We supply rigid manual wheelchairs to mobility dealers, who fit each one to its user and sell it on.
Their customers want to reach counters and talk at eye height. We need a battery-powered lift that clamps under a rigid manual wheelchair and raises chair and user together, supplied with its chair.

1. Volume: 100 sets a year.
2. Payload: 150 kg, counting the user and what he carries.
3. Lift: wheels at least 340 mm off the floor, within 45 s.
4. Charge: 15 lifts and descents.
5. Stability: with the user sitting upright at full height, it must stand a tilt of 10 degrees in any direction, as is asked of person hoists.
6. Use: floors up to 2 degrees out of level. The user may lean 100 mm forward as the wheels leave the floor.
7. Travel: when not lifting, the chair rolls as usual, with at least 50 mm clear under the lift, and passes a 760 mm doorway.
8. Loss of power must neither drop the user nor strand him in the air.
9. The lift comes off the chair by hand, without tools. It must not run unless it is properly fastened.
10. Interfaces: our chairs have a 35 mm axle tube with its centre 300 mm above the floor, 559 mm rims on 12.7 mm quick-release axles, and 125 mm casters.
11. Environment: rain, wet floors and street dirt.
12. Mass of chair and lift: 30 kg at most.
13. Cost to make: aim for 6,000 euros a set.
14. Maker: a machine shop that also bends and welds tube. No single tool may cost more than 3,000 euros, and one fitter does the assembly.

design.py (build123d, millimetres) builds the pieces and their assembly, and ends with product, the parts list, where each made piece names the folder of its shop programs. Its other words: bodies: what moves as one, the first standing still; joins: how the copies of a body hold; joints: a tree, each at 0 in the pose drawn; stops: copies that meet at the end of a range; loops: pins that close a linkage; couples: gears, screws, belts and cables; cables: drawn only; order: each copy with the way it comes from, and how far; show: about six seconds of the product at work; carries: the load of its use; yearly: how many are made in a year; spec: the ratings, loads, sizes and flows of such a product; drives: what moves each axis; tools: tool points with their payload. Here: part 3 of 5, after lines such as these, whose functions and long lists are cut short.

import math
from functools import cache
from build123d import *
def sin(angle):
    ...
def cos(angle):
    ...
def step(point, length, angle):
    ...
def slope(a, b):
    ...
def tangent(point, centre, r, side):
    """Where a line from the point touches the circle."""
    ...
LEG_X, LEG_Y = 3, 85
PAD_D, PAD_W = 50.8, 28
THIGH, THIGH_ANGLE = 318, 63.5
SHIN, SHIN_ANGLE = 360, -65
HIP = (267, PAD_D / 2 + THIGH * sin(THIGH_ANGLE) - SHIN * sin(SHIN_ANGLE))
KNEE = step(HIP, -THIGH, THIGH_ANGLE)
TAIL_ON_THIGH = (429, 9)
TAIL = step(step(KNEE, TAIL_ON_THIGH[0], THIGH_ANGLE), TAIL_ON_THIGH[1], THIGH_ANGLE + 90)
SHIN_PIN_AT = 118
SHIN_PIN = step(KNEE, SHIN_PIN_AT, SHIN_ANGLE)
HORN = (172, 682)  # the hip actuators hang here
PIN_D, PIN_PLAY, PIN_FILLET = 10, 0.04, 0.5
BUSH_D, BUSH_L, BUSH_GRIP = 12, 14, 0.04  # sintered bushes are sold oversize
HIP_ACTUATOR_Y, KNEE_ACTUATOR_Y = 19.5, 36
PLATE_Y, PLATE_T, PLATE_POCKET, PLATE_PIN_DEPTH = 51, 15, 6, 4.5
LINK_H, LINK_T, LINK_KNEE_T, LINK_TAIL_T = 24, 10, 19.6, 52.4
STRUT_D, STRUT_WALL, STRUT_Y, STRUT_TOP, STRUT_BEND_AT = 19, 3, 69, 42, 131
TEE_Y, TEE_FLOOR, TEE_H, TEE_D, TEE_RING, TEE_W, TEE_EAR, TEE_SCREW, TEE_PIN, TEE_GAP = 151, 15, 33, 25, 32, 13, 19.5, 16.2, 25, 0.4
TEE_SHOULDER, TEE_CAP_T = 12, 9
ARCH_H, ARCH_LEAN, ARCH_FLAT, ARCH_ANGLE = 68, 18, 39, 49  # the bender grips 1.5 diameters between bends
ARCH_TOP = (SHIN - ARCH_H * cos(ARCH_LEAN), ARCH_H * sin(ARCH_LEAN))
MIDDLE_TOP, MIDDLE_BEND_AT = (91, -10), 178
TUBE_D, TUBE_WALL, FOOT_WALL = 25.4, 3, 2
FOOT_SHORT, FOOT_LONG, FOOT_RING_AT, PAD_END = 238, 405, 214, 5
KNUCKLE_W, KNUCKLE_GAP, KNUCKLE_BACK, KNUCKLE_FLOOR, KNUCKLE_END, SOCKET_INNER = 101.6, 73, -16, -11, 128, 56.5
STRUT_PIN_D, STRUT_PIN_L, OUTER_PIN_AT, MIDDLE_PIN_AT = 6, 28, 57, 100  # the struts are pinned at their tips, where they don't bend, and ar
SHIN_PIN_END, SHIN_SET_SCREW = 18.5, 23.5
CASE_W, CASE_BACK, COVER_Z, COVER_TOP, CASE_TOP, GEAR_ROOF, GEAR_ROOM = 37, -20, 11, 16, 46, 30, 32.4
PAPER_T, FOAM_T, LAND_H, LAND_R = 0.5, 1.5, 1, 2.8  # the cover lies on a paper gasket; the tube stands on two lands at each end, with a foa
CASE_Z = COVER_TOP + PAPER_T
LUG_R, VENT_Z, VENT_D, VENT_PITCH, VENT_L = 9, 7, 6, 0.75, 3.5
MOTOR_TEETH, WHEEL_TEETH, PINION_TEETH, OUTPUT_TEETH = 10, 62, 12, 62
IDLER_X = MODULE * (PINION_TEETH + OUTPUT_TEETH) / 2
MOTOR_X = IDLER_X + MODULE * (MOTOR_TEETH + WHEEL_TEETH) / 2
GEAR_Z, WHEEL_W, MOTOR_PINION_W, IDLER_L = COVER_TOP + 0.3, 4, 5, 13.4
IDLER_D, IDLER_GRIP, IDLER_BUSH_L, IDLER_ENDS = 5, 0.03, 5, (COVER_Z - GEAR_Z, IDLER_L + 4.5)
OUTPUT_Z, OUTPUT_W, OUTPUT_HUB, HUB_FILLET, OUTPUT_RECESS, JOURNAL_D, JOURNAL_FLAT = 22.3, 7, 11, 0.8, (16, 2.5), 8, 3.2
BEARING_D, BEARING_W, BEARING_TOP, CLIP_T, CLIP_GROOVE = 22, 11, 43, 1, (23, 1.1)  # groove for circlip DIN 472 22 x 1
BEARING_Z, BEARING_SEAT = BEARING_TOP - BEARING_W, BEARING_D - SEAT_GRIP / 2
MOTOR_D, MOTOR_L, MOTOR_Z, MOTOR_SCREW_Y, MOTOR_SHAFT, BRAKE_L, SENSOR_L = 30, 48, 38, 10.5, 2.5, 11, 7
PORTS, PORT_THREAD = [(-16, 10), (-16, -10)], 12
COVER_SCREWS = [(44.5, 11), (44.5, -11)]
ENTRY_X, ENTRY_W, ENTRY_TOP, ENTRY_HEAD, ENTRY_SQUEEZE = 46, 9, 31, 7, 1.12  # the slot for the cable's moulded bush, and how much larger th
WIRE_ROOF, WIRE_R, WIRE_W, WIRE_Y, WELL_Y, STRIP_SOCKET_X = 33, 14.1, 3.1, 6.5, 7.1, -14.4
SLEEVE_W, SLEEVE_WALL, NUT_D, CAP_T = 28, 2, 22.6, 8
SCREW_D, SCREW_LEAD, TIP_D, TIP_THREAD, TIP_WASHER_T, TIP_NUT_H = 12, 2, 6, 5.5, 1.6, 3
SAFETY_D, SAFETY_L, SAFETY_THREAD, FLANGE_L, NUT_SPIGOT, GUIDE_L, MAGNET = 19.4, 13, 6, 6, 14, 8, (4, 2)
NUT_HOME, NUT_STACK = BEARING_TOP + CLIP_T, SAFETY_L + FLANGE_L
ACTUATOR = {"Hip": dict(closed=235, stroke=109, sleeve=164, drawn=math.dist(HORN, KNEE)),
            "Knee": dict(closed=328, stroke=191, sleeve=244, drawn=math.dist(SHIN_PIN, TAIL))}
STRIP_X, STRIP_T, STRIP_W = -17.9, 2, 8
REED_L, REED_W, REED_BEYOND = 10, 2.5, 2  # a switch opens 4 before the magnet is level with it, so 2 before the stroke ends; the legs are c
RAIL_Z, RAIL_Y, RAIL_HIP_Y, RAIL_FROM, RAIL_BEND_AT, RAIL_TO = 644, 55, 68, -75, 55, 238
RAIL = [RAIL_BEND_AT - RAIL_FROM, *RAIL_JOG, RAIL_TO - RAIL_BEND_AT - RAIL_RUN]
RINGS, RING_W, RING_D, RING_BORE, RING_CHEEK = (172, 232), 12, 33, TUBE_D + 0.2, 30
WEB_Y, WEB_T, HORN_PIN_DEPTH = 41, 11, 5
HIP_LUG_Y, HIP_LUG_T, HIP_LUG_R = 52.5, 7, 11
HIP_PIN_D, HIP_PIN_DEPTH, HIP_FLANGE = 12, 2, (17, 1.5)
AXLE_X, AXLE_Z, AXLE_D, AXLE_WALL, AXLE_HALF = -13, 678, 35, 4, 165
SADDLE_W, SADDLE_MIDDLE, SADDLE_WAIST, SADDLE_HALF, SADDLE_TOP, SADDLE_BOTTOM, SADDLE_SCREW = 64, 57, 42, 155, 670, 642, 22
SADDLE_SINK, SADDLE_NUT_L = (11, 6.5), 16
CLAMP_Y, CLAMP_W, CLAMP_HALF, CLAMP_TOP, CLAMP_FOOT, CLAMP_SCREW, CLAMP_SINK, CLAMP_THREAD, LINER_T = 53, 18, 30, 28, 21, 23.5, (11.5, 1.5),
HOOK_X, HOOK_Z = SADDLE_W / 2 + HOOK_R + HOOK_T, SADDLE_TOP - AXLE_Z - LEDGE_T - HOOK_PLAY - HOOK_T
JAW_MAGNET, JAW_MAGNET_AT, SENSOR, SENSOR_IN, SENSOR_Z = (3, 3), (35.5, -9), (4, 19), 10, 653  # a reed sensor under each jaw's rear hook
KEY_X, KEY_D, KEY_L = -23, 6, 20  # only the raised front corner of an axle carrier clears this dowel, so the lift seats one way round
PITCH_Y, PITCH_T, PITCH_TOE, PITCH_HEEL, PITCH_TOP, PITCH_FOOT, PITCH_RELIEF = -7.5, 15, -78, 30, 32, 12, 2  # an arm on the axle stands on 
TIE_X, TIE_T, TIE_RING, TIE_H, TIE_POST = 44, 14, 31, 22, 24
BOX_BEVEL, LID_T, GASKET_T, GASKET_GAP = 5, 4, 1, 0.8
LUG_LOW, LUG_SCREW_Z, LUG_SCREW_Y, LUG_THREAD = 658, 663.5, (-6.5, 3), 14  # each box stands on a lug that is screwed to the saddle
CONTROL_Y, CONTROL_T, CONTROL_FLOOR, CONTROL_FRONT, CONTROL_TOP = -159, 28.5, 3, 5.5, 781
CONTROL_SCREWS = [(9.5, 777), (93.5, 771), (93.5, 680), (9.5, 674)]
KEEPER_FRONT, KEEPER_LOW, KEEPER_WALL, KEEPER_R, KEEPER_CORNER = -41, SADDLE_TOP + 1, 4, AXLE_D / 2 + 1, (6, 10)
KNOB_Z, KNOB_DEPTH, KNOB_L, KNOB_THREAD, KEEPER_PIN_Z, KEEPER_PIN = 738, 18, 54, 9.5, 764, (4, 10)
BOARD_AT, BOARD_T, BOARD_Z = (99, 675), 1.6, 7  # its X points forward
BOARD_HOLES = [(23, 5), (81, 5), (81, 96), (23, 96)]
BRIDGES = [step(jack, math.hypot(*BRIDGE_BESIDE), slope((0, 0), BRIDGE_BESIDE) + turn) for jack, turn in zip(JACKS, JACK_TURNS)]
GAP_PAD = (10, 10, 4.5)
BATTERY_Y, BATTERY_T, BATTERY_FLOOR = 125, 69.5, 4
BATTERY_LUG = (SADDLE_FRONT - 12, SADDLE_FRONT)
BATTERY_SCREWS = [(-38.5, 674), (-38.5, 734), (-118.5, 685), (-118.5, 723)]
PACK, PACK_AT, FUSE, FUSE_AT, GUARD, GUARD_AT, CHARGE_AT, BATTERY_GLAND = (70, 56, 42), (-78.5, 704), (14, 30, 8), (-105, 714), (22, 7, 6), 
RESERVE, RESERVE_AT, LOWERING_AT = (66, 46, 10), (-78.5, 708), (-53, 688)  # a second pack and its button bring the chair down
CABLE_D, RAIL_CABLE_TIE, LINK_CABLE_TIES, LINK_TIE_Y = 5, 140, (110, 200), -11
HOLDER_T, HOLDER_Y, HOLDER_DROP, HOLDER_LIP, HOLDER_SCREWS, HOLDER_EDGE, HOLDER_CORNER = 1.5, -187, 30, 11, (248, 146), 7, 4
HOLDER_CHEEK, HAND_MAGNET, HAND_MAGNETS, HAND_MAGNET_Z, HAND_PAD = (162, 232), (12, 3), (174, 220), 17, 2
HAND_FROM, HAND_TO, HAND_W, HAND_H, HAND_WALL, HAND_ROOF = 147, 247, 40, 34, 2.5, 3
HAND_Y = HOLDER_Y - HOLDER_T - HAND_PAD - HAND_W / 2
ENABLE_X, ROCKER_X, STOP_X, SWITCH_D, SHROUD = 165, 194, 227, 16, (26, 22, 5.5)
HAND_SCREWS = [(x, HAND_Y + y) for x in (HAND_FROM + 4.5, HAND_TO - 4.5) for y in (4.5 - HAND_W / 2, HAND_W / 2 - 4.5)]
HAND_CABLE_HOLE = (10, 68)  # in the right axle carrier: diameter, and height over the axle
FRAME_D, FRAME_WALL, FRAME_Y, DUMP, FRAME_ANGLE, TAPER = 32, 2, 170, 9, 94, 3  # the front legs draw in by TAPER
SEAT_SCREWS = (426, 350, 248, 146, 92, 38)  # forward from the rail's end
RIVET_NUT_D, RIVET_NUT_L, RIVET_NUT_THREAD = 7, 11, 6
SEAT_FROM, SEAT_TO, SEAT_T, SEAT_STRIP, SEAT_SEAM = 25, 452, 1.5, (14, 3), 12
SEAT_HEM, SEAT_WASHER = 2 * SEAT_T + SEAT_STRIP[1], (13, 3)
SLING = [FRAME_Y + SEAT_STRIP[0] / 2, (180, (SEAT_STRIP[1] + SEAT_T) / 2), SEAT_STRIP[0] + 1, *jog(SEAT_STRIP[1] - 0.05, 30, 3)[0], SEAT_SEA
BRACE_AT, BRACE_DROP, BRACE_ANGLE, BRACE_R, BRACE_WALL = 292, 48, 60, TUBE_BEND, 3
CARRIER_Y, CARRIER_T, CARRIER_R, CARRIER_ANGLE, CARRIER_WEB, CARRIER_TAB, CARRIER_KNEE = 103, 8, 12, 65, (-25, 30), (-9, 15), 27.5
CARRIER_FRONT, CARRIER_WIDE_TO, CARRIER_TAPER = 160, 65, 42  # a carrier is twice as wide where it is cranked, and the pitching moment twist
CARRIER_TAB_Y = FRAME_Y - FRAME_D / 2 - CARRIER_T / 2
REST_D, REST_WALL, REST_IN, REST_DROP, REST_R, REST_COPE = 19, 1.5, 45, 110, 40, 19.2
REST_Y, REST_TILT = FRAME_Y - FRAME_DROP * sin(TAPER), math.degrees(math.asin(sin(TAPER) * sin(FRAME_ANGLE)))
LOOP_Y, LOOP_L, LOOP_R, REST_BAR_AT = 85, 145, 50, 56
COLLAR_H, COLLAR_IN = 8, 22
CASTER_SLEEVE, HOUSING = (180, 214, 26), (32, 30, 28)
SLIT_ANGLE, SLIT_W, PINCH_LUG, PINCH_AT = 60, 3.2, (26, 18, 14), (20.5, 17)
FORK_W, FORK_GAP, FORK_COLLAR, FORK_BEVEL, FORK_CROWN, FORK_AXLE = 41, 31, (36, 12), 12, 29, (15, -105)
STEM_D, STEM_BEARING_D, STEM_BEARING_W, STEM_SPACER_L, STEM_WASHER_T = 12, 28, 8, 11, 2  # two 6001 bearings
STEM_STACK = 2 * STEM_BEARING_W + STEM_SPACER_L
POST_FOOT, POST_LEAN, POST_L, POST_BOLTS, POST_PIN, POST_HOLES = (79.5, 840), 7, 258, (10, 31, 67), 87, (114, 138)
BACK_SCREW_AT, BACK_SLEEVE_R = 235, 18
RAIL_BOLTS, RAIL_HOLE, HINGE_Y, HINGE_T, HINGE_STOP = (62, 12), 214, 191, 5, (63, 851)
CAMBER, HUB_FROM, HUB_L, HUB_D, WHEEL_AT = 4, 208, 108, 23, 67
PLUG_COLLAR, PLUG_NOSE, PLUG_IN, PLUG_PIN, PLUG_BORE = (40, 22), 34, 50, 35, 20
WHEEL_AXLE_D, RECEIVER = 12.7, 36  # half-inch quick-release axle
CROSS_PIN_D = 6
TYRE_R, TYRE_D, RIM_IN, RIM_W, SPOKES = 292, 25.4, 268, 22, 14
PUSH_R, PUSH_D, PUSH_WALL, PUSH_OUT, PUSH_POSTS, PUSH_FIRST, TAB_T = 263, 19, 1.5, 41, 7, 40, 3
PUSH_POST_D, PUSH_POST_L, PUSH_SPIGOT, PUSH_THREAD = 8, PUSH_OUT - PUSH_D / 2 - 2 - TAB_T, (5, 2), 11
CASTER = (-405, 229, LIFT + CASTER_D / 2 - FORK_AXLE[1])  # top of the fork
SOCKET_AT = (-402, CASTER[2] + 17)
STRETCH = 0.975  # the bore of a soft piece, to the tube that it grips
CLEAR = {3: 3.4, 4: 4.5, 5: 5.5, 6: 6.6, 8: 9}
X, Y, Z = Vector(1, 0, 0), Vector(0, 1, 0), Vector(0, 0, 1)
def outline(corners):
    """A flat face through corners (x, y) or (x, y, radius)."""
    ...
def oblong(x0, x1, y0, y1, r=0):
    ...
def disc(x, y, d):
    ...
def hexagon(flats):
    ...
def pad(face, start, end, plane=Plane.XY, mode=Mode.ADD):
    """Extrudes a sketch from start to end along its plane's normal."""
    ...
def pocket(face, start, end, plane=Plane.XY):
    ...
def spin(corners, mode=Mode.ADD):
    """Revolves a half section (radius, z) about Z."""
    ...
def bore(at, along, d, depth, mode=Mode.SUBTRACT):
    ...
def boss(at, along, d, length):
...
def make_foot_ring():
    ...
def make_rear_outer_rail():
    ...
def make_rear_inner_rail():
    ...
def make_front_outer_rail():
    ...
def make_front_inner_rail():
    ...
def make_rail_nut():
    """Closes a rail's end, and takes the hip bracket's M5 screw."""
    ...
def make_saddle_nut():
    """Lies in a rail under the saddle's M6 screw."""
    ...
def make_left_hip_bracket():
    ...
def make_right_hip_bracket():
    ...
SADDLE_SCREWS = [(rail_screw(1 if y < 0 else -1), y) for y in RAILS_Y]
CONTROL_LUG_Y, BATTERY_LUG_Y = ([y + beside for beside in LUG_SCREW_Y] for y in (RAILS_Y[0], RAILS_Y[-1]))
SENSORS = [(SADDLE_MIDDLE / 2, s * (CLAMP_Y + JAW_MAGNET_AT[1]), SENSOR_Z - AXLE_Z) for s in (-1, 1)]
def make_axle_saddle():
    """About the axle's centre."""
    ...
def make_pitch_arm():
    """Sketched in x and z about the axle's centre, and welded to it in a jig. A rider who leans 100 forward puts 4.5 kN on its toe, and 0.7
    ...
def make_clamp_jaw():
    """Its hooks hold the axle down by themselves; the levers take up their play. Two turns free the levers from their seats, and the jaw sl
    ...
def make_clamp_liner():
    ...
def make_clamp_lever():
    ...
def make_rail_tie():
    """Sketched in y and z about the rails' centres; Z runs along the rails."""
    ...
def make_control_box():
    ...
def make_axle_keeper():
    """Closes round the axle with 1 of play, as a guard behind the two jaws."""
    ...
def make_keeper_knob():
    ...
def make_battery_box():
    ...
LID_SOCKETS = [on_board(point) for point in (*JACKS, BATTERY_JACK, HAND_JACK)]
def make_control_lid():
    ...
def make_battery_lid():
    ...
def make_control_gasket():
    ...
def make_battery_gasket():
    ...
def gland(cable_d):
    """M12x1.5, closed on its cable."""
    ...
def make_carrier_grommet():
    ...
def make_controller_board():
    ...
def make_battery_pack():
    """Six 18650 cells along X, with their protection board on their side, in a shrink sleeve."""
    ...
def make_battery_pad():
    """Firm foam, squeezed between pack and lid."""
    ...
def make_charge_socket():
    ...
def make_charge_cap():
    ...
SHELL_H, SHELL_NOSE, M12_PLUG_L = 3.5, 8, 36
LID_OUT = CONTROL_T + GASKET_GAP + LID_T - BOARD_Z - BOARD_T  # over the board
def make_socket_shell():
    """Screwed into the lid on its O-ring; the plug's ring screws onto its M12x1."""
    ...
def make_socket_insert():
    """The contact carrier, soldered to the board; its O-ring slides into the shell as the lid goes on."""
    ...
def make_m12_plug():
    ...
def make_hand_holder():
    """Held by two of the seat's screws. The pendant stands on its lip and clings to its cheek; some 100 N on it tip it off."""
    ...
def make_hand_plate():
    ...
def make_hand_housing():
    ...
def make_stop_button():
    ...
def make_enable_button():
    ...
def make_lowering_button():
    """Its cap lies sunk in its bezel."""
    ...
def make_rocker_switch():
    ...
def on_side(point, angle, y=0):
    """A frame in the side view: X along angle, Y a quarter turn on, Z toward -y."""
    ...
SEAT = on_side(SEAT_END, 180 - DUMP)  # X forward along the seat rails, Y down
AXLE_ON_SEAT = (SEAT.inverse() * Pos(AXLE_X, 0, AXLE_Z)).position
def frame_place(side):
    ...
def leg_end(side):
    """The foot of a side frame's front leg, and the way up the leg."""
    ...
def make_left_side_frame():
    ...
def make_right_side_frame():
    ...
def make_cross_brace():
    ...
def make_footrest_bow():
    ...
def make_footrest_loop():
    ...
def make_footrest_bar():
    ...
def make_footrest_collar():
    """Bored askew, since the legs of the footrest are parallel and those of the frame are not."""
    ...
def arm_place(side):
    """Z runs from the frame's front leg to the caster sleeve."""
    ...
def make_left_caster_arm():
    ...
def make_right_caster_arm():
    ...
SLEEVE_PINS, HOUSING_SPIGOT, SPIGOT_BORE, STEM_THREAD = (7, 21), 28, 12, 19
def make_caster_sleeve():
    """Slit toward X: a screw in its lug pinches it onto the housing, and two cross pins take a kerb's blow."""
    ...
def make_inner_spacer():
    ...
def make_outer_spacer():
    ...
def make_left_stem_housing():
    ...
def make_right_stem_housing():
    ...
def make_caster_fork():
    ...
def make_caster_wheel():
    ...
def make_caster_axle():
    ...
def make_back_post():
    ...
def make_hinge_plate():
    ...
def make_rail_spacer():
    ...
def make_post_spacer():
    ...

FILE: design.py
def make_seat_sling():
    """X across, Y up, Z forward. Coated polyester; each edge is folded round its strip and sewn down in three rows."""
    with BuildPart() as sling:
        sweep(Plane.YZ * oblong(-SEAT_T / 2, SEAT_T / 2, SEAT_FROM, SEAT_TO), centre_line(SLING))
        for z in SEAT_SCREWS:
            bore((FRAME_Y, -SEAT_T, z), Y, CLEAR[5], 2 * SEAT_HEM)
        mirror(about=Plane.YZ)
    return sling.part


def make_seat_strip():
    w, t = SEAT_STRIP
    with BuildPart() as strip:
        pad(oblong(SEAT_FROM, SEAT_TO, -w / 2, w / 2, 3), 0, t)
        for x in SEAT_SCREWS:
            bore((x, 0, 0), Z, CLEAR[5], t)
    return strip.part


def make_back_upholstery():
    """X up the posts, Z across; a padded flap hangs to the seat."""
    low, top, flap = 165, POST_L + 8, 131
    with BuildPart() as back:
        pad(oblong(low, top, -12, 14, 10), -FRAME_Y, FRAME_Y)
        pad(outline([(8, -6, 4), (low + 12, -6), (low + 12, 14), (8, 14, 4)]), -flap, flap)
        for z in (-FRAME_Y, FRAME_Y):
            revolve(Pos(0, 0, z) * outline([(low, 0), (top + 3, 0), (top + 3, BACK_SLEEVE_R, 14), (low, BACK_SLEEVE_R)]), Axis((0, 0, z), X))
            bore((0, 0, z), X, STRETCH * TUBE_D, POST_L)
            bore((BACK_SCREW_AT, 0, z), -Y, CLEAR[5], TUBE_D)
    return back.part


def make_axle_tube():
    with BuildPart() as tube:
        boss((0, -AXLE_HALF, 0), Y, AXLE_D, 2 * AXLE_HALF)
        bore((0, -AXLE_HALF, 0), Y, AXLE_D - 2 * AXLE_WALL, 2 * AXLE_HALF)
        for y in (PLUG_PIN - AXLE_HALF, AXLE_HALF - PLUG_PIN):
            bore((-AXLE_D, y, 0), X, CROSS_PIN_D, 2 * AXLE_D)  # on the neutral axis
    return tube.part


CARRIER_FOOT = AXLE_ON_SEAT.Y
CARRIER_HOLES = [*((x, CLEAR[6]) for x in RAIL_BOLTS), (RAIL_HOLE, CLEAR[5])]
CARRIER_GROMMET = (AXLE_ON_SEAT.X, CARRIER_FOOT - HAND_CABLE_HOLE[1])
CARRIER_SLANT = (CARRIER_TAB_Y - CARRIER_Y) / math.tan(math.radians(CARRIER_ANGLE))


def carrier_corners(longer=0):
    """An axle carrier seen from the side, in the seat's frame: a tab along the seat rail, and a web down to the axle; longer: what the crank adds to it in the flat."""
    (back, front), end, tip, (top, low) = (AXLE_ON_SEAT.X + x for x in CARRIER_WEB), RAIL_BOLTS[1] - 11, RAIL_HOLE + 11, CARRIER_TAB
    web = [(CARRIER_FRONT, CARRIER_WIDE_TO, 8), (front, CARRIER_WIDE_TO + CARRIER_TAPER, 40), (front, CARRIER_FOOT, 0), (back, CARRIER_FOOT, 0)]
    return [(end, top, 8), (tip, top, 8), (tip, -top, 8), (CARRIER_FRONT, low, 2), *((x, y + longer, r) for x, y, r in web), (back, low, 2), (end, low, 8)]

def axle_carrier(side):
    """side 1 lies toward +Z."""
    t, inner, outer = CARRIER_T / 2, CARRIER_R, CARRIER_R + CARRIER_T
    mitre, upper, lower = t * math.tan(math.radians(CARRIER_ANGLE / 2)), CARRIER_KNEE, CARRIER_KNEE + CARRIER_SLANT
    section = [(CARRIER_TAB[0], CARRIER_TAB_Y + t), (upper + mitre, CARRIER_TAB_Y + t, outer), (lower + mitre, CARRIER_Y + t, inner), (CARRIER_FOOT, CARRIER_Y + t),
               (CARRIER_FOOT, CARRIER_Y - t), (lower - mitre, CARRIER_Y - t, outer), (upper - mitre, CARRIER_TAB_Y - t, inner), (CARRIER_TAB[0], CARRIER_TAB_Y - t)]
    with BuildPart() as carrier:
        pad(outline(section), 0, BRACE_AT, END)
        pad(outline(carrier_corners()), 0, FRAME_Y, mode=Mode.INTERSECT)
        bore(AXLE_ON_SEAT, Z, AXLE_D, FRAME_Y)
        for x, d in CARRIER_HOLES:
            bore((x, 0, 0), Z, d, FRAME_Y)
        if side < 0:
            bore(CARRIER_GROMMET, Z, HAND_CABLE_HOLE[0], FRAME_Y)
            mirror(about=Plane.XY, mode=Mode.REPLACE)
    return carrier.part


def make_left_axle_carrier():
    return axle_carrier(1)


def make_right_axle_carrier():
    return axle_carrier(-1)


PLUG_L = HUB_FROM - AXLE_HALF
PLUG_OUTSIDE = [(AXLE_D / 2 - AXLE_WALL - 0.8, -PLUG_IN), (AXLE_D / 2 - AXLE_WALL - 0.05, 1.5 - PLUG_IN), (AXLE_D / 2 - AXLE_WALL - 0.05, 0), (PLUG_COLLAR[0] / 2, 0), (PLUG_COLLAR[0] / 2, PLUG_COLLAR[1] - 1),
                (PLUG_COLLAR[0] / 2 - 1, PLUG_COLLAR[1]), (PLUG_NOSE / 2, PLUG_COLLAR[1]), (PLUG_NOSE / 2, PLUG_L + 2)]
ON_PLUG = Pos(0, 0, PLUG_L) * Rot(-CAMBER, 0, 0)  # Y is up; the wheel's axis leaves along Z
RECEIVER_END = PLUG_L - RECEIVER


def make_camber_plug():
    face = Plane(ON_PLUG)
    with BuildPart() as plug:
        spin([(0, -PLUG_IN), *PLUG_OUTSIDE, (0, PLUG_L + 2)])
        bore(face.origin, face.z_dir, 60, 10)
        bore(face.origin, -face.z_dir, WHEEL_AXLE_D, RECEIVER + 2)
        bore((0, 0, -PLUG_IN), Z, PLUG_BORE, PLUG_IN + RECEIVER_END)  # the axle's balls catch behind its floor
        bore((-AXLE_D, 0, -PLUG_PIN), X, CROSS_PIN_D, 2 * AXLE_D)
    return plug.part


def make_wheel_axle():
    """Its button lies flush in its head; its two sprung balls stand 0.5 proud."""
    r, head, ball = (WHEEL_AXLE_D - PIN_PLAY) / 2, HUB_L + 4, WHEEL_AXLE_D / 3
    with BuildPart() as axle:
        spin([(0, -RECEIVER - 7), (r - 1, -RECEIVER - 7), (r, -RECEIVER - 6), (r, 0), (9, 0), (9, 1), (r, 1), (r, HUB_L + 1.2), (HUB_D / 2, HUB_L + 1.2), (HUB_D / 2, head), (5.5, head), (5.5, head - 1), (5, head - 1), (5, head), (0, head)])
        with Locations(*((s * (WHEEL_AXLE_D - ball + 1) / 2, 0, -RECEIVER - 2) for s in (1, -1))):
            Sphere(ball / 2)
    return axle.part


def push_posts():
    return [step((0, 0), PUSH_R, 360 * k / PUSH_POSTS) for k in range(PUSH_POSTS)]


def make_rear_wheel():
    w = RIM_W / 2
    with BuildPart() as wheel:
        spin([(RIM_IN, WHEEL_AT - w + 4, 3), (RIM_IN, WHEEL_AT + w - 4, 3), (RIM_IN + 8, WHEEL_AT + w), (TYRE_R - 6, WHEEL_AT + w), (TYRE_R - 6, WHEEL_AT - w), (RIM_IN + 8, WHEEL_AT - w)])
        with Locations((0, 0, WHEEL_AT)):
            Torus(TYRE_R, TYRE_D / 2, mode=Mode.SUBTRACT)
        for k in range(SPOKES):
            angle = 360 * (k + 0.5) / SPOKES
            start, end = Vector(*step((0, 0), 9, angle), WHEEL_AT + 30 * (-1) ** k), Vector(*step((0, 0), RIM_IN + 3, angle), WHEEL_AT)
            boss(start, end - start, 1.6, (end - start).length)
        spin([(6.4, 1.1), (HUB_D / 2, 1.1), (HUB_D / 2, HUB_L + 1.1), (6.4, HUB_L + 1.1)])
        for k, (x, y) in enumerate(push_posts()):
            pad(Rot(0, 0, 360 * k / PUSH_POSTS) * outline([(PUSH_R - 5, -5, 4.9), (RIM_IN + 4, -5), (RIM_IN + 4, 5), (PUSH_R - 5, 5, 4.9)]), WHEEL_AT + 2, WHEEL_AT + 2 + TAB_T)
            bore((x, y, WHEEL_AT), Z, CLEAR[4], 10)
    return wheel.part


def torus(radius, d):
    with BuildPart() as part:
        Torus(radius, d / 2)
    return part.part


def make_push_rim():
    with BuildPart() as rim:
        revolve(Rot(0, 0, 180 / PUSH_POSTS) * (Plane.XZ * (disc(PUSH_R, 0, PUSH_D) - disc(PUSH_R, 0, PUSH_D - 2 * PUSH_WALL))), Axis.Z, 359.99)  # butt-welded where its ends meet
        for x, y in push_posts():
            bore((x, y, 0), -Z, PUSH_SPIGOT[0], PUSH_D)
    return rim.part


PUSH_POST = [(PUSH_SPIGOT[0] / 2 - 0.05, PUSH_POST_L + PUSH_SPIGOT[1]), (PUSH_SPIGOT[0] / 2 - 0.05, PUSH_POST_L), (PUSH_POST_D / 2, PUSH_POST_L), (PUSH_POST_D / 2, 0)]


def make_push_rim_post():
    with BuildPart() as post:
        spin([(0, PUSH_POST_L + PUSH_SPIGOT[1]), *PUSH_POST, (0, 0)])
        tapped((0, 0, 0), Z, 4, PUSH_THREAD)
    return post.part


# ---- Standard parts
@cache
def screw(kind, d, length):
    """ISO 4762 cap, ISO 7380 button, ISO 10642 countersunk or ISO 4026 set screw."""
    r, high = d / 2, 0.55 * d
    button = {3: 5.7, 4: 7.6, 5: 9.5, 6: 10.5, 8: 14, 12: 21}[d] / 2
    cap = {3: 5.5, 4: 7, 5: 8.5, 6: 10, 8: 13, 12: 18}[d] / 2
    head, top = {"ISO4762": ([(r, 0), (cap, 0), (cap, d)], d), "ISO7380": ([(r, 0), (button, 0), (button, 0.6 * high, 0.4 * high), (0.4 * button, high)], high),
                 "ISO10642": ([(r, -0.62 * d), (1.12 * d, 0)], 0), "ISO4026": ([(r, 0)], 0)}[kind]
    with BuildPart() as part:
        spin([(0, -length), (r - 0.1 * d, -length), (r, 0.1 * d - length), *head, (0, top)])
        pocket(outline([step((0, 0), 0.3 * d, 60 * k) for k in range(6)]), top - 0.35 * d, top)
    return part.part


def nut(d, flats, high, insert=0):
    """insert: the height of a lock nut's nylon ring."""
    with BuildPart() as part:
        pad(hexagon(flats), 0, high)
        if insert:
            spin([(0, high), (0.47 * flats, high), (0.4 * flats, high + insert), (0, high + insert)])
        bore((0, 0, 0), Z, d, high + insert)
    return part.part


def dowel(d, length):
    with BuildPart() as part:
        spin([(0, 0), (d / 2 - 0.3, 0), (d / 2, 0.3), (d / 2, length - 0.3), (d / 2 - 0.3, length), (0, length)])
    return part.part


def spring_pin(d, length):
    """ISO 8752."""
    with BuildPart() as part:
        pad(disc(0, 0, d + 0.06) - disc(0, 0, 0.6 * d) - oblong(0, d, -0.2, 0.2), 0, length)
    return part.part


def make_tapping_screw():
    """Pan head 2.9 x 13."""
    with BuildPart() as part:
        spin([(0, -13), (0.3, -13), (1.45, -10.7), (1.45, 0), (2.75, 0), (2.75, 1.4), (1.8, 2.4), (0, 2.4)])
    return part.part


def make_rivet_nut():
    with BuildPart() as part:
        boss((0, 0, 0), Z, RIVET_NUT_D + 0.04, RIVET_NUT_L)
        bore((0, 0, 0), Z, 5, RIVET_NUT_THREAD)
        bore((0, 0, RIVET_NUT_THREAD), Z, CLEAR[5], RIVET_NUT_L)
    return part.part


def make_seat_washer():
    r, high = SEAT_WASHER[0] / 2, SEAT_WASHER[1]
    with BuildPart() as washer:
        spin([(CLEAR[5] / 2, 0), (r, 0), (r, high, high / 2), (CLEAR[5] / 2, high)])
    return washer.part


def tube_plug(d, wall, depth=8):
    """Ribbed insert; the tube ends at z = 0 and lies toward +Z."""
    r = d / 2 - wall + 0.05
    with BuildPart() as part:
        spin([(0, -1), (d / 2, -1, 0.8), (d / 2, 0), (r, 0), (r, depth - 0.6), (r - 0.6, depth), (r - 1.5, depth), (r - 1.5, 1), (0, 1)])
    return part.part


def cable_tie(band):
    """A strap 3.6 wide round the face that band(0) gives, with its head at -X; Z runs along the cables."""
    with BuildPart() as tie:
        pad(band(1) - band(0), -1.8, 1.8)
        side = band(1).bounding_box().min.X
        pad(oblong(side - 2.5, side + 0.6, -2, 2), -2.4, 2.4)
    return tie.part


def make_rail_cable_tie():
    """Round a rail and the two cables on top of it."""
    def band(grown):
        r, w, top = TUBE_D / 2 + grown, CABLE_D + 1.5 + grown, TUBE_D / 2 + CABLE_D + grown
        return disc(0, 0, 2 * r) + outline([tangent((w, top), (0, 0), r, -1), (w, top, 2.5 + grown), (-w, top, 2.5 + grown), tangent((-w, top), (0, 0), r, 1), (0, 0)])
    return cable_tie(band)


def make_link_cable_tie():
    """Through a slot of the middle link, round its edge and the two cables along it."""
    w, low, high = CABLE_D + 0.1, -LINK_H / 2 - CABLE_D - 0.5 - LINK_TIE_Y, -5 - LINK_TIE_Y
    return cable_tie(lambda grown: oblong(-w - grown, w + grown, low - grown, high + grown, 0.1 + grown))

# ---- Places
def at(point, z, x=None):
    return Plane(Vector(point), x_dir=x, z_dir=z).location


def spot(place, point=(0, 0, 0)):
    return [round(v, 3) for v in (place * Pos(Vector(point))).position]


def way(place, direction):
    return [round(v, 5) for v in (place * Pos(Vector(direction))).position - place.position]


def actuator_place(base, tip, y):
    angle = slope(base, tip)
    return at((base[0], y, base[1]), (cos(angle), 0, sin(angle)), (sin(angle), 0, -cos(angle)))


WORLD, SIDES = Location(), (-1, 1)
LEGS = [Pos(LEG_X, -LEG_Y, 0), Pos(LEG_X, LEG_Y, 0) * Rot(0, 0, 180)]
LEG_NAMES = ["rear", "front"]
THIGHS = [leg * on_side(KNEE, THIGH_ANGLE) for leg in LEGS]
LINKS = [leg * on_side(KNEE, slope(KNEE, TAIL)) * Rot(90, 0, 0) for leg in LEGS]
SHINS = [leg * on_side(KNEE, SHIN_ANGLE) for leg in LEGS]
HORNS = [leg * on_side(HORN, 0) for leg in LEGS]
HIPS = [leg * on_side(HIP, 0) for leg in LEGS]
BRACKETS = [leg * Pos(0, 0, RAIL_Z) for leg in LEGS]
FEET = [shin * Pos(SHIN, 0, 0) * Rot(0, 0, -ARCH_LEAN) * at((0, 0, FOOT_SHORT), Y, -Z) for shin in SHINS]
TEES = [shin * at(point, -X, Y) for shin in SHINS for point in ((SHIN, 0, TEE_Y), (*ARCH_TOP, 0), (SHIN, 0, -TEE_Y))]
OUTER_STRUTS = [shin * at((STRUT_TOP, 0, s * STRUT_Y), -s * Y, X) for shin in SHINS for s in (1, -1)]
PLATES = [thigh * at((x, y, s * (PLATE_Y + PLATE_T - PLATE_POCKET)), s * Z, X) for thigh in THIGHS for s in (1, -1) for x, y in ((0, 0), TAIL_ON_THIGH)]
HIP_EYES = [hip * at((0, 0, s * HIP_LUG_Y), s * Z, X) for hip in HIPS for s in (1, -1)]
ACTUATORS = [leg * actuator_place(HORN, KNEE, s * HIP_ACTUATOR_Y) for leg in LEGS for s in SIDES] + [leg * actuator_place(SHIN_PIN, TAIL, s * KNEE_ACTUATOR_Y) for leg in LEGS for s in SIDES]
KINDS = ["Hip"] * 4 + ["Knee"] * 4
HIP_UNITS, KNEE_UNITS = ACTUATORS[:4], ACTUATORS[4:]
EYES = [a * Pos(0, 0, ACTUATOR[kind]["drawn"]) for a, kind in zip(ACTUATORS, KINDS)]
NUTS = [a * Pos(0, 0, NUT_HOME + ACTUATOR[kind]["drawn"] - ACTUATOR[kind]["closed"]) for a, kind in zip(ACTUATORS, KINDS)]
GUIDES = [a * Pos(0, 0, screw_ends(kind)[2]) for a, kind in zip(ACTUATORS, KINDS)]
CAPS = [a * Pos(0, 0, CASE_TOP + ACTUATOR[kind]["sleeve"]) for a, kind in zip(ACTUATORS, KINDS)]
MOTORS = [a * Pos(MOTOR_X, 0, MOTOR_Z) for a in ACTUATORS]
IDLERS = [a * Pos(IDLER_X, 0, GEAR_Z) for a in ACTUATORS]
STRIPS = [a * at((STRIP_X, 0, CASE_TOP), X, Z) for a in ACTUATORS]
REEDS = [strip * Pos(x, 0, STRIP_T) for strip, kind in zip(STRIPS, KINDS) for x in reed_places(kind)]
ENTRIES = [a * Pos(0, 0, (CASE_Z + ENTRY_TOP) / 2) * Rot(180 * (kind == "Knee"), 0, 0) for a, kind in zip(ACTUATORS, KINDS)]
ACROSS, DOWN = at((0, -BUSH_L / 2, 0), Y, X), Rot(180, 0, 0)
AXLE = Pos(AXLE_X, 0, AXLE_Z)
CONTROL = on_side((0, 0), 0, CONTROL_Y)
BATTERY = on_side((0, 0), 0, BATTERY_Y)
CONTROL_LID, BATTERY_LID = CONTROL * Pos(0, 0, -CONTROL_T - GASKET_GAP - LID_T), BATTERY * Pos(0, 0, -BATTERY_T - GASKET_GAP - LID_T)
SOCKETS = [CONTROL_LID * at((x, y, 0), -Z) for x, y in LID_SOCKETS]
JAWS = [AXLE * Pos(0, s * CLAMP_Y, 0) * Rot(0, 0, 90 - 90 * s) for s in SIDES]
BATTERY_OUTLET = BATTERY * at((BATTERY_GLAND[0], SADDLE_TOP, -BATTERY_GLAND[1]), -Y)
BOARD_PLACE = CONTROL * at((*BOARD_AT, -BOARD_Z), -Z, -X)
SEAT_RAILS = [SEAT * Pos(0, 0, -s * FRAME_Y) for s in SIDES]
REST_UP = (leg_end(-1)[1] + leg_end(1)[1]).normalized()
REST = at((leg_end(-1)[0] + leg_end(1)[0]) / 2 - REST_UP * REST_DROP, REST_UP, Y.cross(REST_UP))  # the middle of the footrest's bow
COLLARS = [REST * Rot(0, 0, 90 + 90 * s) * Pos(0, -REST_Y, REST_DROP) * Rot(REST_TILT, 0, 0) for s in SIDES]
SLEEVES = [at((SOCKET_AT[0], s * CASTER_SLEEVE[1], SOCKET_AT[1]), -s * Y, -Z) for s in SIDES]
SLITS = [sleeve * Rot(0, 0, s * SLIT_ANGLE) for sleeve, s in zip(SLEEVES, SIDES)]
FORKS = [Pos(CASTER[0], s * CASTER[1], CASTER[2]) for s in SIDES]
CASTERS = [fork * on_side(FORK_AXLE, 0) for fork in FORKS]
POSTS = [on_side(POST_FOOT, 90 - POST_LEAN, s * FRAME_Y) for s in SIDES]
PLUGS = [at((AXLE_X, s * AXLE_HALF, AXLE_Z), s * Y, -s * X) for s in SIDES]
WHEELS = [plug * ON_PLUG * Rot(0, 0, PUSH_FIRST) for plug in PLUGS]
SEAT_TOP = SEAT * at((0, -FRAME_D / 2, 0), -Y, X)
HOLDER = SEAT_TOP * Pos(0, 0, SEAT_HEM)
HAND = HOLDER * Pos(0, 0, -HOLDER_DROP)
UNDER_HAND = [(x, -FRAME_Y) for x in HOLDER_SCREWS]
ON_HEM = [(x, y) for y in (FRAME_Y, -FRAME_Y) for x in SEAT_SCREWS if (x, y) not in UNDER_HAND]
RAIL_LINE = centre_line(RAIL)
TIE_ALONG = (RAIL_CABLE_TIE - RAIL_FROM) / RAIL_LINE.length
RAIL_TIES = [leg * at(RAIL_LINE @ TIE_ALONG + Vector(RAIL_FROM, RAIL_Y, RAIL_Z), RAIL_LINE % TIE_ALONG, Z.cross(RAIL_LINE % TIE_ALONG)) for leg in LEGS]
LINK_SIDES = [leg * on_side(KNEE, slope(KNEE, TAIL)) for leg in LEGS]


def on_hinge(point, side, y):
    return at((point[0], side * y, point[1]), side * Y, X)


if __name__ == "__main__":
    gear_case, case_cover, motor_can, end_cap, rod_eye, tip_guide = make_gear_case(), make_case_cover(), make_motor_can(), make_end_cap(), make_rod_eye(), make_tip_guide()
    hip_tube, knee_tube, hip_rod, knee_rod, hip_strip, knee_strip = make_hip_outer_tube(), make_knee_outer_tube(), make_hip_rod(), make_knee_rod(), make_hip_switch_strip(), make_knee_switch_strip()
    motor_pinion, idler_wheel, idler_pinion, output_gear = make_motor_pinion(), make_idler_wheel(), make_idler_pinion(), make_output_gear()
    hip_screw, knee_screw, drive_nut, safety_nut, nut_magnet = lead_screw("Hip"), lead_screw("Knee"), make_drive_nut(), make_safety_nut(), dowel(*MAGNET)
    stator, rotor, brake, encoder, cable_bush, reed = make_motor_stator(), make_motor_rotor(), make_motor_brake(), make_hall_encoder(), make_cable_bush(), block(REED_L, REED_W, REED_W)
    cover_gasket, tube_gasket, vent_plug, strip_plug, strip_socket = make_cover_gasket(), make_tube_gasket(), make_vent_plug(), make_strip_plug(), make_strip_socket()
    shell, insert, m12_plug, switch_nut = make_socket_shell(), make_socket_insert(), make_m12_plug(), nut(SWITCH_D, 19, 3)
    jaw_magnet, hand_magnet, clamp_sensor, socket_spring_pin, seat_washer = dowel(*JAW_MAGNET), dowel(*HAND_MAGNET), dowel(*SENSOR), spring_pin(STRUT_PIN_D, STRUT_PIN_L), make_seat_washer()
    (inner_ring, outer_ring), rod_seal, idler_bush, bearing_clip = bearing(JOURNAL_D, BEARING_D, BEARING_W), torus(10.5, 2), plain_bush(IDLER_D, IDLER_BUSH_L), make_bearing_clip()
    tip_nut, tip_washer, gap_pad, tapping_screw = nut(TIP_D, 10, TIP_NUT_H), ring(6.4, 12, TIP_WASHER_T), block(*GAP_PAD), make_tapping_screw()
    bush, hip_bush, hip_pin, strut_spring_pin, release_pin = plain_bush(PIN_D, BUSH_L), plain_bush(HIP_PIN_D, HIP_LUG_T), make_hip_pin(), spring_pin(4, 24), dowel(6, 45)
    left_plate, right_plate, middle_link, thigh_pin, horn_pin, shin_pin, pin_spacer = make_left_thigh_plate(), make_right_thigh_plate(), make_middle_link(), make_thigh_pin(), make_horn_pin(), make_shin_pin(), make_pin_spacer()
    knuckle, outer_strut, middle_strut, foot_tube, tee, tee_cap, foot_cap, foot_ring = make_knuckle(), make_outer_strut(), make_middle_strut(), make_foot_tube(), make_tee(), make_tee_cap(), make_foot_cap(), make_foot_ring()
    left_bracket, right_bracket, jaw, liner, lever, saddle_nut = make_left_hip_bracket(), make_right_hip_bracket(), make_clamp_jaw(), make_clamp_liner(), make_clamp_lever(), make_saddle_nut()
    sleeve_pin, plug_pin, inner_spacer, outer_spacer = spring_pin(CROSS_PIN_D, FRAME_D), spring_pin(CROSS_PIN_D, AXLE_D), make_inner_spacer(), make_outer_spacer()
    collar, sleeve, fork, caster, caster_axle, post = make_footrest_collar(), make_caster_sleeve(), make_caster_fork(), make_caster_wheel(), make_caster_axle(), make_back_post()
    hinge_plate, rail_spacer, post_spacer, rail_nut, seat_strip, plug = make_hinge_plate(), make_rail_spacer(), make_post_spacer(), make_rail_nut(), make_seat_strip(), make_camber_plug()
    wheel_axle, wheel, tyre, push_rim, push_post = make_wheel_axle(), make_rear_wheel(), torus(TYRE_R, TYRE_D), make_push_rim(), make_push_rim_post()
    (stem_inner, stem_outer), washer, hinge_nut, rivet_nut = bearing(STEM_D, STEM_BEARING_D, STEM_BEARING_W), ring(STEM_D + 0.1, 18, STEM_WASHER_T), nut(6, 10, 5.2, 1.8), make_rivet_nut()
    rail_cable_tie, link_cable_tie = make_rail_cable_tie(), make_link_cable_tie()
    rail_plug, strut_plug, frame_plug = tube_plug(TUBE_D, TUBE_WALL), tube_plug(STRUT_D, STRUT_WALL, 6), tube_plug(FRAME_D, FRAME_WALL)
    assembly = Compound(children=[
        AXLE * make_axle_saddle(),  # Axle saddle-1
        LEGS[0] * at((RAIL_FROM, -RAIL_Y, RAIL_Z), -Z, X) * make_rear_outer_rail(),  # Rear outer rail-1
        LEGS[0] * at((RAIL_FROM, RAIL_Y, RAIL_Z), Z, X) * make_rear_inner_rail(),  # Rear inner rail-1
        LEGS[1] * at((RAIL_FROM, -RAIL_Y, RAIL_Z), -Z, X) * make_front_outer_rail(),  # Front outer rail-1
        LEGS[1] * at((RAIL_FROM, RAIL_Y, RAIL_Z), Z, X) * make_front_inner_rail(),  # Front inner rail-1
        *[leg * at((RAIL_FROM, s * RAIL_Y, RAIL_Z), X) * rail_plug for leg in LEGS for s in SIDES],  # Rail plug
        *[leg * at((RAIL_TO, s * RAIL_HIP_Y, RAIL_Z), -X, Z) * rail_nut for leg in LEGS for s in SIDES],  # Rail nut
        *[at((x - SADDLE_NUT_L / 2, y, RAIL_Z), X, Z) * saddle_nut for x, y in SADDLE_SCREWS],  # Saddle nut
        *[place * rail_cable_tie for place in RAIL_TIES],  # Rail cable tie
        at((TIE_X, 0, RAIL_Z), X, Y) * make_rail_tie(),  # Rail tie-1
        *[Pos(x, y, SADDLE_TOP - SADDLE_SINK[1]) * screw("ISO4762", 6, 25) for x, y in SADDLE_SCREWS],  # Saddle screw
        *[at((BATTERY_LUG[0], y, LUG_SCREW_Z), -X) * screw("ISO4762", 5, 25) for y in BATTERY_LUG_Y],  # Box screw
        *[at((TIE_X + TIE_T / 2, y, LUG_SCREW_Z), X) * screw("ISO4762", 5, 45) for y in CONTROL_LUG_Y],  # Tie screw
        Pos(AXLE_X + KEY_X, CARRIER_Y, SADDLE_TOP - KEY_L / 2) * dowel(KEY_D, KEY_L),  # Axle key-1
        *[place * jaw for place in JAWS],  # Clamp jaw
        *[place * Pos(s * JAW_MAGNET_AT[0], JAW_MAGNET_AT[1], HOOK_Z) * jaw_magnet for place in JAWS for s in SIDES],  # Jaw magnet
        *[AXLE * at(Vector(point) - X * SENSOR_IN, X) * clamp_sensor for point in SENSORS],  # Clamp sensor
        *[AXLE * Pos(0, s * CLAMP_Y, 0) * liner for s in SIDES],  # Clamp liner
        *[AXLE * Pos(x, s * CLAMP_Y, CLAMP_FOOT - CLAMP_SINK[1]) * Rot(0, 0, 90 + 90 * s) * lever for s in SIDES for x in (-CLAMP_SCREW, CLAMP_SCREW)],  # Clamp lever
        *[place * left_bracket for place in BRACKETS],  # Left hip bracket
        *[place * right_bracket for place in BRACKETS],  # Right hip bracket
        *[place * Pos(RINGS[1], s * RAIL_HIP_Y, RING_D / 2) * screw("ISO7380", 5, 16) for place in BRACKETS for s in SIDES],  # Bracket screw
        *[place * hip_bush for place in HIP_EYES],  # Hip bush
        *[place * Pos(0, 0, -0.2) * hip_pin for place in HIP_EYES],  # Hip pin
        *[place * Pos(0, 0, PLATE_Y + PLATE_T - HIP_LUG_Y) * screw("ISO10642", 5, 12) for place in HIP_EYES],  # Hip screw
        *[place * horn_pin for place in HORNS],  # Horn pin
        *[place * at((0, 0, s * WEB_Y), -s * Z) * pin_spacer for place in HORNS for s in (1, -1)],  # Pin spacer
        *[place * at((0, 0, s * (WEB_Y + WEB_T)), s * Z) * screw("ISO7380", 5, 16) for place in HORNS for s in (1, -1)],  # Horn screw
        *[place * Pos(0, 0, PLATE_Y) * left_plate for place in THIGHS],  # Left thigh plate
        *[place * Pos(0, 0, -PLATE_Y) * right_plate for place in THIGHS],  # Right thigh plate
        *[place * middle_link for place in LINKS],  # Middle link
        *[place * Pos(0, 0, PIN_D / 2 + 5) * screw("ISO4026", 4, 5) for place in LINKS],  # Link set screw
        *[place * at((x, LINK_TIE_Y, 0), X, -Z) * link_cable_tie for place in LINK_SIDES for x in LINK_CABLE_TIES],  # Link cable tie
        *[place * Pos(x, y, 0) * thigh_pin for place in THIGHS for x, y in ((0, 0), TAIL_ON_THIGH)],  # Thigh pin
        *[place * screw("ISO7380", 5, 12) for place in PLATES],  # Thigh screw
        *[place * knuckle for place in SHINS],  # Knuckle

        *[place * at((0, 0, s * KNUCKLE_W / 2), -s * Z) * bush for place in SHINS for s in (1, -1)],  # Knee bush
        *[place * at((SHIN_PIN_AT, 0, s * (SHIN_PIN_END + SHIN_PIN_L / 2)), s * Z) * shin_pin for place in SHINS for s in (1, -1)],  # Shin pin
        *[place * at((SHIN_PIN_AT, -PIN_D / 2 - 8, s * SHIN_SET_SCREW), -Y) * screw("ISO4026", 4, 8) for place in SHINS for s in (1, -1)],  # Shin set screw
        *[place * outer_strut for place in OUTER_STRUTS],  # Outer strut
        *[place * Pos(*MIDDLE_TOP, 0) * middle_strut for place in SHINS],  # Middle strut
        *[place * at(top, X) * strut_plug for place in SHINS for top in ((STRUT_TOP, 0, STRUT_Y), (STRUT_TOP, 0, -STRUT_Y), (*MIDDLE_TOP, 0))],  # Strut plug
        *[place * at((MIDDLE_PIN_AT, MIDDLE_TOP[1] - 12, 0), Y) * strut_spring_pin for place in SHINS],  # Knuckle spring pin
        *[place * at((OUTER_PIN_AT, KNUCKLE_BACK + 0.5, s * STRUT_Y), Y) * socket_spring_pin for place in SHINS for s in (1, -1)],  # Socket spring pin
        *[place * foot_tube for place in FEET],  # Foot tube
        *[place * tee for place in TEES],  # Tee
        *[place * tee_cap for place in TEES],  # Tee cap
        *[place * at((s * TEE_SCREW, 0, -TEE_CAP_T), -Z) * screw("ISO4762", 3, 16) for place in TEES for s in SIDES],  # Tee screw
        *[place * at((-12, 0, TEE_PIN), X) * strut_spring_pin for place in TEES],  # Tee spring pin
        *[place * at((x + s * PAD_END, 0, 0), -s * X) * foot_cap for place in FEET for x, s in ((0, -1), (FOOT_SHORT + FOOT_LONG, 1))],  # Foot cap
        *[place * at((FOOT_SHORT + FOOT_RING_AT - PAD_W / 2, 0, 0), X) * foot_ring for place in FEET],  # Foot ring
        *[place * gear_case for place in ACTUATORS],  # Gear case
        *[place * case_cover for place in ACTUATORS],  # Case cover
        *[place * ACROSS * bush for place in ACTUATORS],  # Base bush
        *[place * at((x, y, COVER_Z), -Z) * screw("ISO10642", 3, 45) for place in ACTUATORS for x, y in PORTS],  # Tube screw
        *[place * at((x, y, COVER_Z), -Z) * screw("ISO10642", 3, 12) for place in ACTUATORS for x, y in COVER_SCREWS],  # Cover screw
        *[place * Pos(0, 0, COVER_TOP) * cover_gasket for place in ACTUATORS],  # Cover gasket
        *[place * at((IDLER_X, 0, VENT_Z), -Z, Y) * vent_plug for place in ACTUATORS],  # Vent plug
        *[place * cable_bush for place in ENTRIES],  # Cable bush
        *[place * Pos(STRIP_SOCKET_X, 0, CASE_TOP) * strip_socket for place in ACTUATORS],  # Strip socket
        *[place * Pos(STRIP_SOCKET_X, 0, CASE_TOP) * strip_plug for place in ACTUATORS],  # Strip plug
        *[place * stator for place in MOTORS],  # Motor stator
        *[place * rotor for place in MOTORS],  # Motor rotor
        *[place * Pos(0, 0, MOTOR_L) * brake for place in MOTORS],  # Motor brake
        *[place * Pos(0, 0, MOTOR_L + BRAKE_L) * encoder for place in MOTORS],  # Hall encoder
        *[place * at((0, s * MOTOR_SCREW_Y, -4), -Z) * screw("ISO4762", 3, 8) for place in MOTORS for s in SIDES],  # Motor screw
        *[place * Pos(MOTOR_X, 0, CASE_TOP) * motor_can for place in ACTUATORS],  # Motor can
        *[place * Pos(MOTOR_X, 0, GEAR_Z) * Rot(0, 0, 180 / MOTOR_TEETH) * motor_pinion for place in ACTUATORS],  # Motor pinion
        *[place * idler_wheel for place in IDLERS],  # Idler wheel
        *[place * Rot(0, 0, 180 / PINION_TEETH) * idler_pinion for place in IDLERS],  # Idler pinion
        *[place * Pos(IDLER_X, 0, z) * idler_bush for place in ACTUATORS for z in (COVER_Z, GEAR_ROOF)],  # Idler bush
        *[place * Pos(0, 0, OUTPUT_Z) * output_gear for place in ACTUATORS],  # Output gear
        *[place * Pos(0, 0, GEAR_NUT_Z - TIP_NUT_H) * tip_nut for place in ACTUATORS],  # Gear nut
        *[place * Pos(0, 0, BEARING_Z) * inner_ring for place in ACTUATORS],  # Screw bearing inner
        *[place * Pos(0, 0, BEARING_Z) * outer_ring for place in ACTUATORS],  # Screw bearing outer
        *[place * Pos(0, 0, BEARING_TOP) * bearing_clip for place in ACTUATORS],  # Bearing clip
        *[place * hip_screw for place in HIP_UNITS],  # Hip lead screw
        *[place * knee_screw for place in KNEE_UNITS],  # Knee lead screw
        *[place * safety_nut for place in NUTS],  # Safety nut
        *[place * Pos(0, 0, SAFETY_L) * drive_nut for place in NUTS],  # Drive nut
        *[place * at((0.2 - NUT_D / 2, 0, SAFETY_L + FLANGE_L / 2), X) * nut_magnet for place in NUTS],  # Nut magnet
        *[place * tip_guide for place in GUIDES],  # Tip guide
        *[place * Pos(0, 0, GUIDE_L) * tip_washer for place in GUIDES],  # Guide washer
        *[place * Pos(0, 0, GUIDE_L + TIP_WASHER_T) * tip_nut for place in GUIDES],  # Guide nut
        *[place * Pos(0, 0, NUT_STACK) * hip_rod for place in NUTS[:4]],  # Hip rod
        *[place * Pos(0, 0, NUT_STACK) * knee_rod for place in NUTS[4:]],  # Knee rod
        *[place * rod_eye for place in EYES],  # Rod eye
        *[place * ACROSS * bush for place in EYES],  # Eye bush
        *[place * Pos(0, 0, CASE_TOP + LAND_H) * hip_tube for place in HIP_UNITS],  # Hip outer tube
        *[place * Pos(0, 0, CASE_TOP + LAND_H) * knee_tube for place in KNEE_UNITS],  # Knee outer tube
        *[place * Pos(0, 0, -(FOAM_T - LAND_H) / 2) * tube_gasket for a, cap in zip(ACTUATORS, CAPS) for place in (a * Pos(0, 0, CASE_TOP), cap * Pos(0, 0, -LAND_H))],  # Tube gasket
        *[place * hip_strip for place in STRIPS[:4]],  # Hip switch strip
        *[place * knee_strip for place in STRIPS[4:]],  # Knee switch strip
        *[place * reed for place in REEDS],  # Limit switch
        *[place * end_cap for place in CAPS],  # End cap
        *[place * Pos(0, 0, CAP_T / 2) * rod_seal for place in CAPS],  # Rod seal
        *[place * Pos(x, y, CAP_T) * screw("ISO10642", 3, 16) for place in CAPS for x, y in PORTS],  # Cap screw
        CONTROL * make_control_box(),  # Control box-1
        CONTROL_LID * make_control_lid(),  # Control lid-1
        CONTROL_LID * Pos(0, 0, LID_T) * make_control_gasket(),  # Control gasket-1
        BOARD_PLACE * make_controller_board(),  # Controller board-1
        *[BOARD_PLACE * Pos(x, y, CONTROL_FLOOR - BOARD_Z) * gap_pad for x, y in BRIDGES],  # Gap pad
        *[BOARD_PLACE * Pos(x, y, BOARD_T) * screw("ISO7380", 3, 5) for x, y in BOARD_HOLES],  # Board screw
        *[place * shell for place in SOCKETS],  # Socket shell
        *[place * Pos(0, 0, -LID_OUT) * insert for place in SOCKETS[:-2]],  # Actuator socket
        *[place * Pos(0, 0, SHELL_H) * m12_plug for place in SOCKETS[:-2]],  # Actuator plug
        SOCKETS[-2] * Pos(0, 0, -LID_OUT) * insert,  # Battery socket-1
        SOCKETS[-2] * Pos(0, 0, SHELL_H) * m12_plug,  # Battery plug-1
        BATTERY_OUTLET * gland(6),  # Battery gland-1
        SOCKETS[-1] * Pos(0, 0, -LID_OUT) * insert,  # Hand socket-1
        SOCKETS[-1] * Pos(0, 0, SHELL_H) * m12_plug,  # Hand plug-1
        CONTROL * make_axle_keeper(),  # Axle keeper-1
        CONTROL * at((CONTROL_FRONT + 4, KEEPER_PIN_Z, -KNOB_DEPTH), -X) * dowel(*KEEPER_PIN),  # Keeper pin-1
        CONTROL * at((KEEPER_FRONT, KNOB_Z, -KNOB_DEPTH), -X) * make_keeper_knob(),  # Keeper knob-1
        HOLDER * make_hand_holder(),  # Hand holder-1
        HAND * make_hand_plate(),  # Hand plate-1
        *[HAND * at((x, HOLDER_Y - HOLDER_T, LID_T + HAND_MAGNET_Z), -Y) * hand_magnet for x in HAND_MAGNETS],  # Hand magnet
        HAND * Pos(0, 0, LID_T) * make_hand_housing(),  # Hand housing-1
        *[HAND * at((x, y, 0), -Z) * tapping_screw for x, y in HAND_SCREWS],  # Housing screw
        HAND * at((ENABLE_X, HAND_Y, 0), -Z) * gland(CABLE_D),  # Hand gland-1
        HAND * Pos(STOP_X, HAND_Y, LID_T + HAND_H) * make_stop_button(),  # Stop button-1
        HAND * Pos(ROCKER_X, HAND_Y, LID_T + HAND_H) * make_rocker_switch(),  # Rocker switch-1
        HAND * Pos(ENABLE_X, HAND_Y, LID_T + HAND_H) * make_enable_button(),  # Enable button-1
        BATTERY_LID * at((*LOWERING_AT, 0), -Z) * make_lowering_button(),  # Lowering button-1
        *[place * switch_nut for place in (*(HAND * Pos(x, HAND_Y, LID_T + HAND_H - HAND_ROOF - 3) for x in (STOP_X, ROCKER_X, ENABLE_X)), BATTERY_LID * Pos(*LOWERING_AT, LID_T))],  # Switch nut
        SEAT * Pos(*CARRIER_GROMMET, -CARRIER_Y - CARRIER_T / 2) * make_carrier_grommet(),  # Carrier grommet-1
        BATTERY * make_battery_box(),  # Battery box-1
        BATTERY_LID * make_battery_lid(),  # Battery lid-1
        BATTERY_LID * Pos(0, 0, LID_T) * make_battery_gasket(),  # Battery gasket-1
        BATTERY * Pos(*PACK_AT, -BATTERY_FLOOR) * DOWN * make_battery_pack(),  # Battery pack-1
        BATTERY * Pos(*RESERVE_AT, -BATTERY_FLOOR - PACK[2]) * DOWN * block(*RESERVE),  # Reserve pack-1
        BATTERY_LID * Pos(*PACK_AT, LID_T) * make_battery_pad(),  # Battery pad-1
        BATTERY_LID * Pos(*FUSE_AT, LID_T) * block(*FUSE),  # Fuse holder-1
        BATTERY_LID * Pos(*GUARD_AT, LID_T) * block(*GUARD),  # Charge guard-1
        BATTERY_LID * at((*CHARGE_AT, 0), -Z) * make_charge_socket(),  # Charge socket-1
        BATTERY_LID * at((*CHARGE_AT, 0), -Z) * make_charge_cap(),  # Charge cap-1
        BATTERY_LID * Pos(*CHARGE_AT, LID_T) * nut(8, 13, 4),  # Socket nut-1
        *[place * at((x, y, 0), -Z) * screw("ISO7380", 3, 12) for place, holes in ((CONTROL_LID, CONTROL_SCREWS), (BATTERY_LID, BATTERY_SCREWS)) for x, y in holes],  # Lid screw
        frame_place(-1) * make_left_side_frame(),  # Left side frame-1
        frame_place(1) * make_right_side_frame(),  # Right side frame-1
        *[place * at((0, 0, 0), X) * frame_plug for place in SEAT_RAILS],  # Frame plug
        *[SEAT_TOP * Pos(x, -s * FRAME_Y, -RIVET_NUT_L) * rivet_nut for s in SIDES for x in SEAT_SCREWS],  # Seat rivet nut
        *[place * at((RAIL_HOLE, 0, s * (FRAME_D / 2 - RIVET_NUT_L)), s * Z) * rivet_nut for place, s in zip(SEAT_RAILS, SIDES)],  # Carrier rivet nut
        SEAT * at((BRACE_AT, 0, FRAME_Y), -X, (0, sin(BRACE_ANGLE), -cos(BRACE_ANGLE))) * make_cross_brace(),  # Cross brace-1
        arm_place(-1)[0].location * make_left_caster_arm(),  # Left caster arm-1
        arm_place(1)[0].location * make_right_caster_arm(),  # Right caster arm-1
        *[place * sleeve for place in SLITS],  # Caster sleeve
        SLEEVES[0] * make_left_stem_housing(),  # Left stem housing-1
        SLEEVES[1] * make_right_stem_housing(),  # Right stem housing-1
        *[place * at((PINCH_AT[0], PINCH_LUG[1] / 2, PINCH_AT[1]), Y) * screw("ISO4762", 5, 18) for place in SLITS],  # Sleeve screw
        *[place * at((0, -FRAME_D / 2, z), Y) * sleeve_pin for place in SLITS for z in SLEEVE_PINS],  # Sleeve spring pin
        *[place * fork for place in FORKS],  # Caster fork
        *[place * Pos(0, 0, -z) * stem_inner for place in FORKS for z in (STEM_STACK, STEM_BEARING_W)],  # Stem bearing inner
        *[place * Pos(0, 0, -z) * stem_outer for place in FORKS for z in (STEM_STACK, STEM_BEARING_W)],  # Stem bearing outer
        *[place * Pos(0, 0, STEM_BEARING_W - STEM_STACK) * inner_spacer for place in FORKS],  # Inner spacer
        *[place * Pos(0, 0, STEM_BEARING_W - STEM_STACK) * outer_spacer for place in FORKS],  # Outer spacer
        *[place * washer for place in FORKS],  # Stem washer
        *[place * at((0, 0, -STEM_STACK), -Z) * screw("ISO4762", STEM_D, 45) for place in FORKS],  # Stem bolt
        *[place * caster for place in CASTERS],  # Caster wheel
        *[place * caster_axle for place in CASTERS],  # Caster axle
        *[place * at((0, 0, s * FORK_W / 2), s * Z) * screw("ISO7380", 8, 16) for place in CASTERS for s in SIDES],  # Caster screw
        *[place * collar for place in COLLARS],  # Footrest collar
        *[place * at((0, FRAME_D / 2 - 0.5, -COLLAR_H / 2), Y) * screw("ISO4026", 4, 8) for place in COLLARS],  # Collar set screw
        REST * at((0, -REST_Y, REST_DROP + REST_IN), X, -Z) * make_footrest_bow(),  # Footrest bow-1
        REST * Pos(0, -LOOP_Y, 0) * make_footrest_loop(),  # Footrest loop-1
        REST * at((REST_BAR_AT, -LOOP_Y, 0), Z, Y) * make_footrest_bar(),  # Footrest bar-1
        SEAT_TOP * at((0, 0, SEAT_T / 2), X, Y) * make_seat_sling(),  # Seat sling-1
        *[SEAT_TOP * Pos(0, s * FRAME_Y, SEAT_T) * seat_strip for s in SIDES],  # Seat strip
        *[SEAT_TOP * Pos(x, y, SEAT_HEM) * seat_washer for x, y in ON_HEM],  # Seat washer
        *[SEAT_TOP * Pos(x, y, SEAT_HEM + SEAT_WASHER[1]) * screw("ISO7380", 5, 20) for x, y in ON_HEM],  # Seat screw
        *[HOLDER * Pos(x, y, HOLDER_T) * screw("ISO7380", 5, 20) for x, y in UNDER_HAND],  # Holder screw
        SEAT * make_left_axle_carrier(),  # Left axle carrier-1
        SEAT * make_right_axle_carrier(),  # Right axle carrier-1
        AXLE * make_axle_tube(),  # Axle tube-1
        on_side((AXLE_X, AXLE_Z), 0, PITCH_Y + PITCH_T / 2) * make_pitch_arm(),  # Pitch arm-1
        *[place * plug for place in PLUGS],  # Camber plug
        *[place * at((-AXLE_D / 2, 0, -PLUG_PIN), X) * plug_pin for place in PLUGS],  # Plug spring pin
        *[place * wheel_axle for place in WHEELS],  # Wheel axle
        *[place * wheel for place in WHEELS],  # Rear wheel
        *[place * Pos(0, 0, WHEEL_AT) * tyre for place in WHEELS],  # Tyre
        *[place * Pos(0, 0, WHEEL_AT + PUSH_OUT) * push_rim for place in WHEELS],  # Push rim
        *[place * Pos(x, y, WHEEL_AT + 2 + TAB_T) * push_post for place in WHEELS for x, y in push_posts()],  # Push rim post
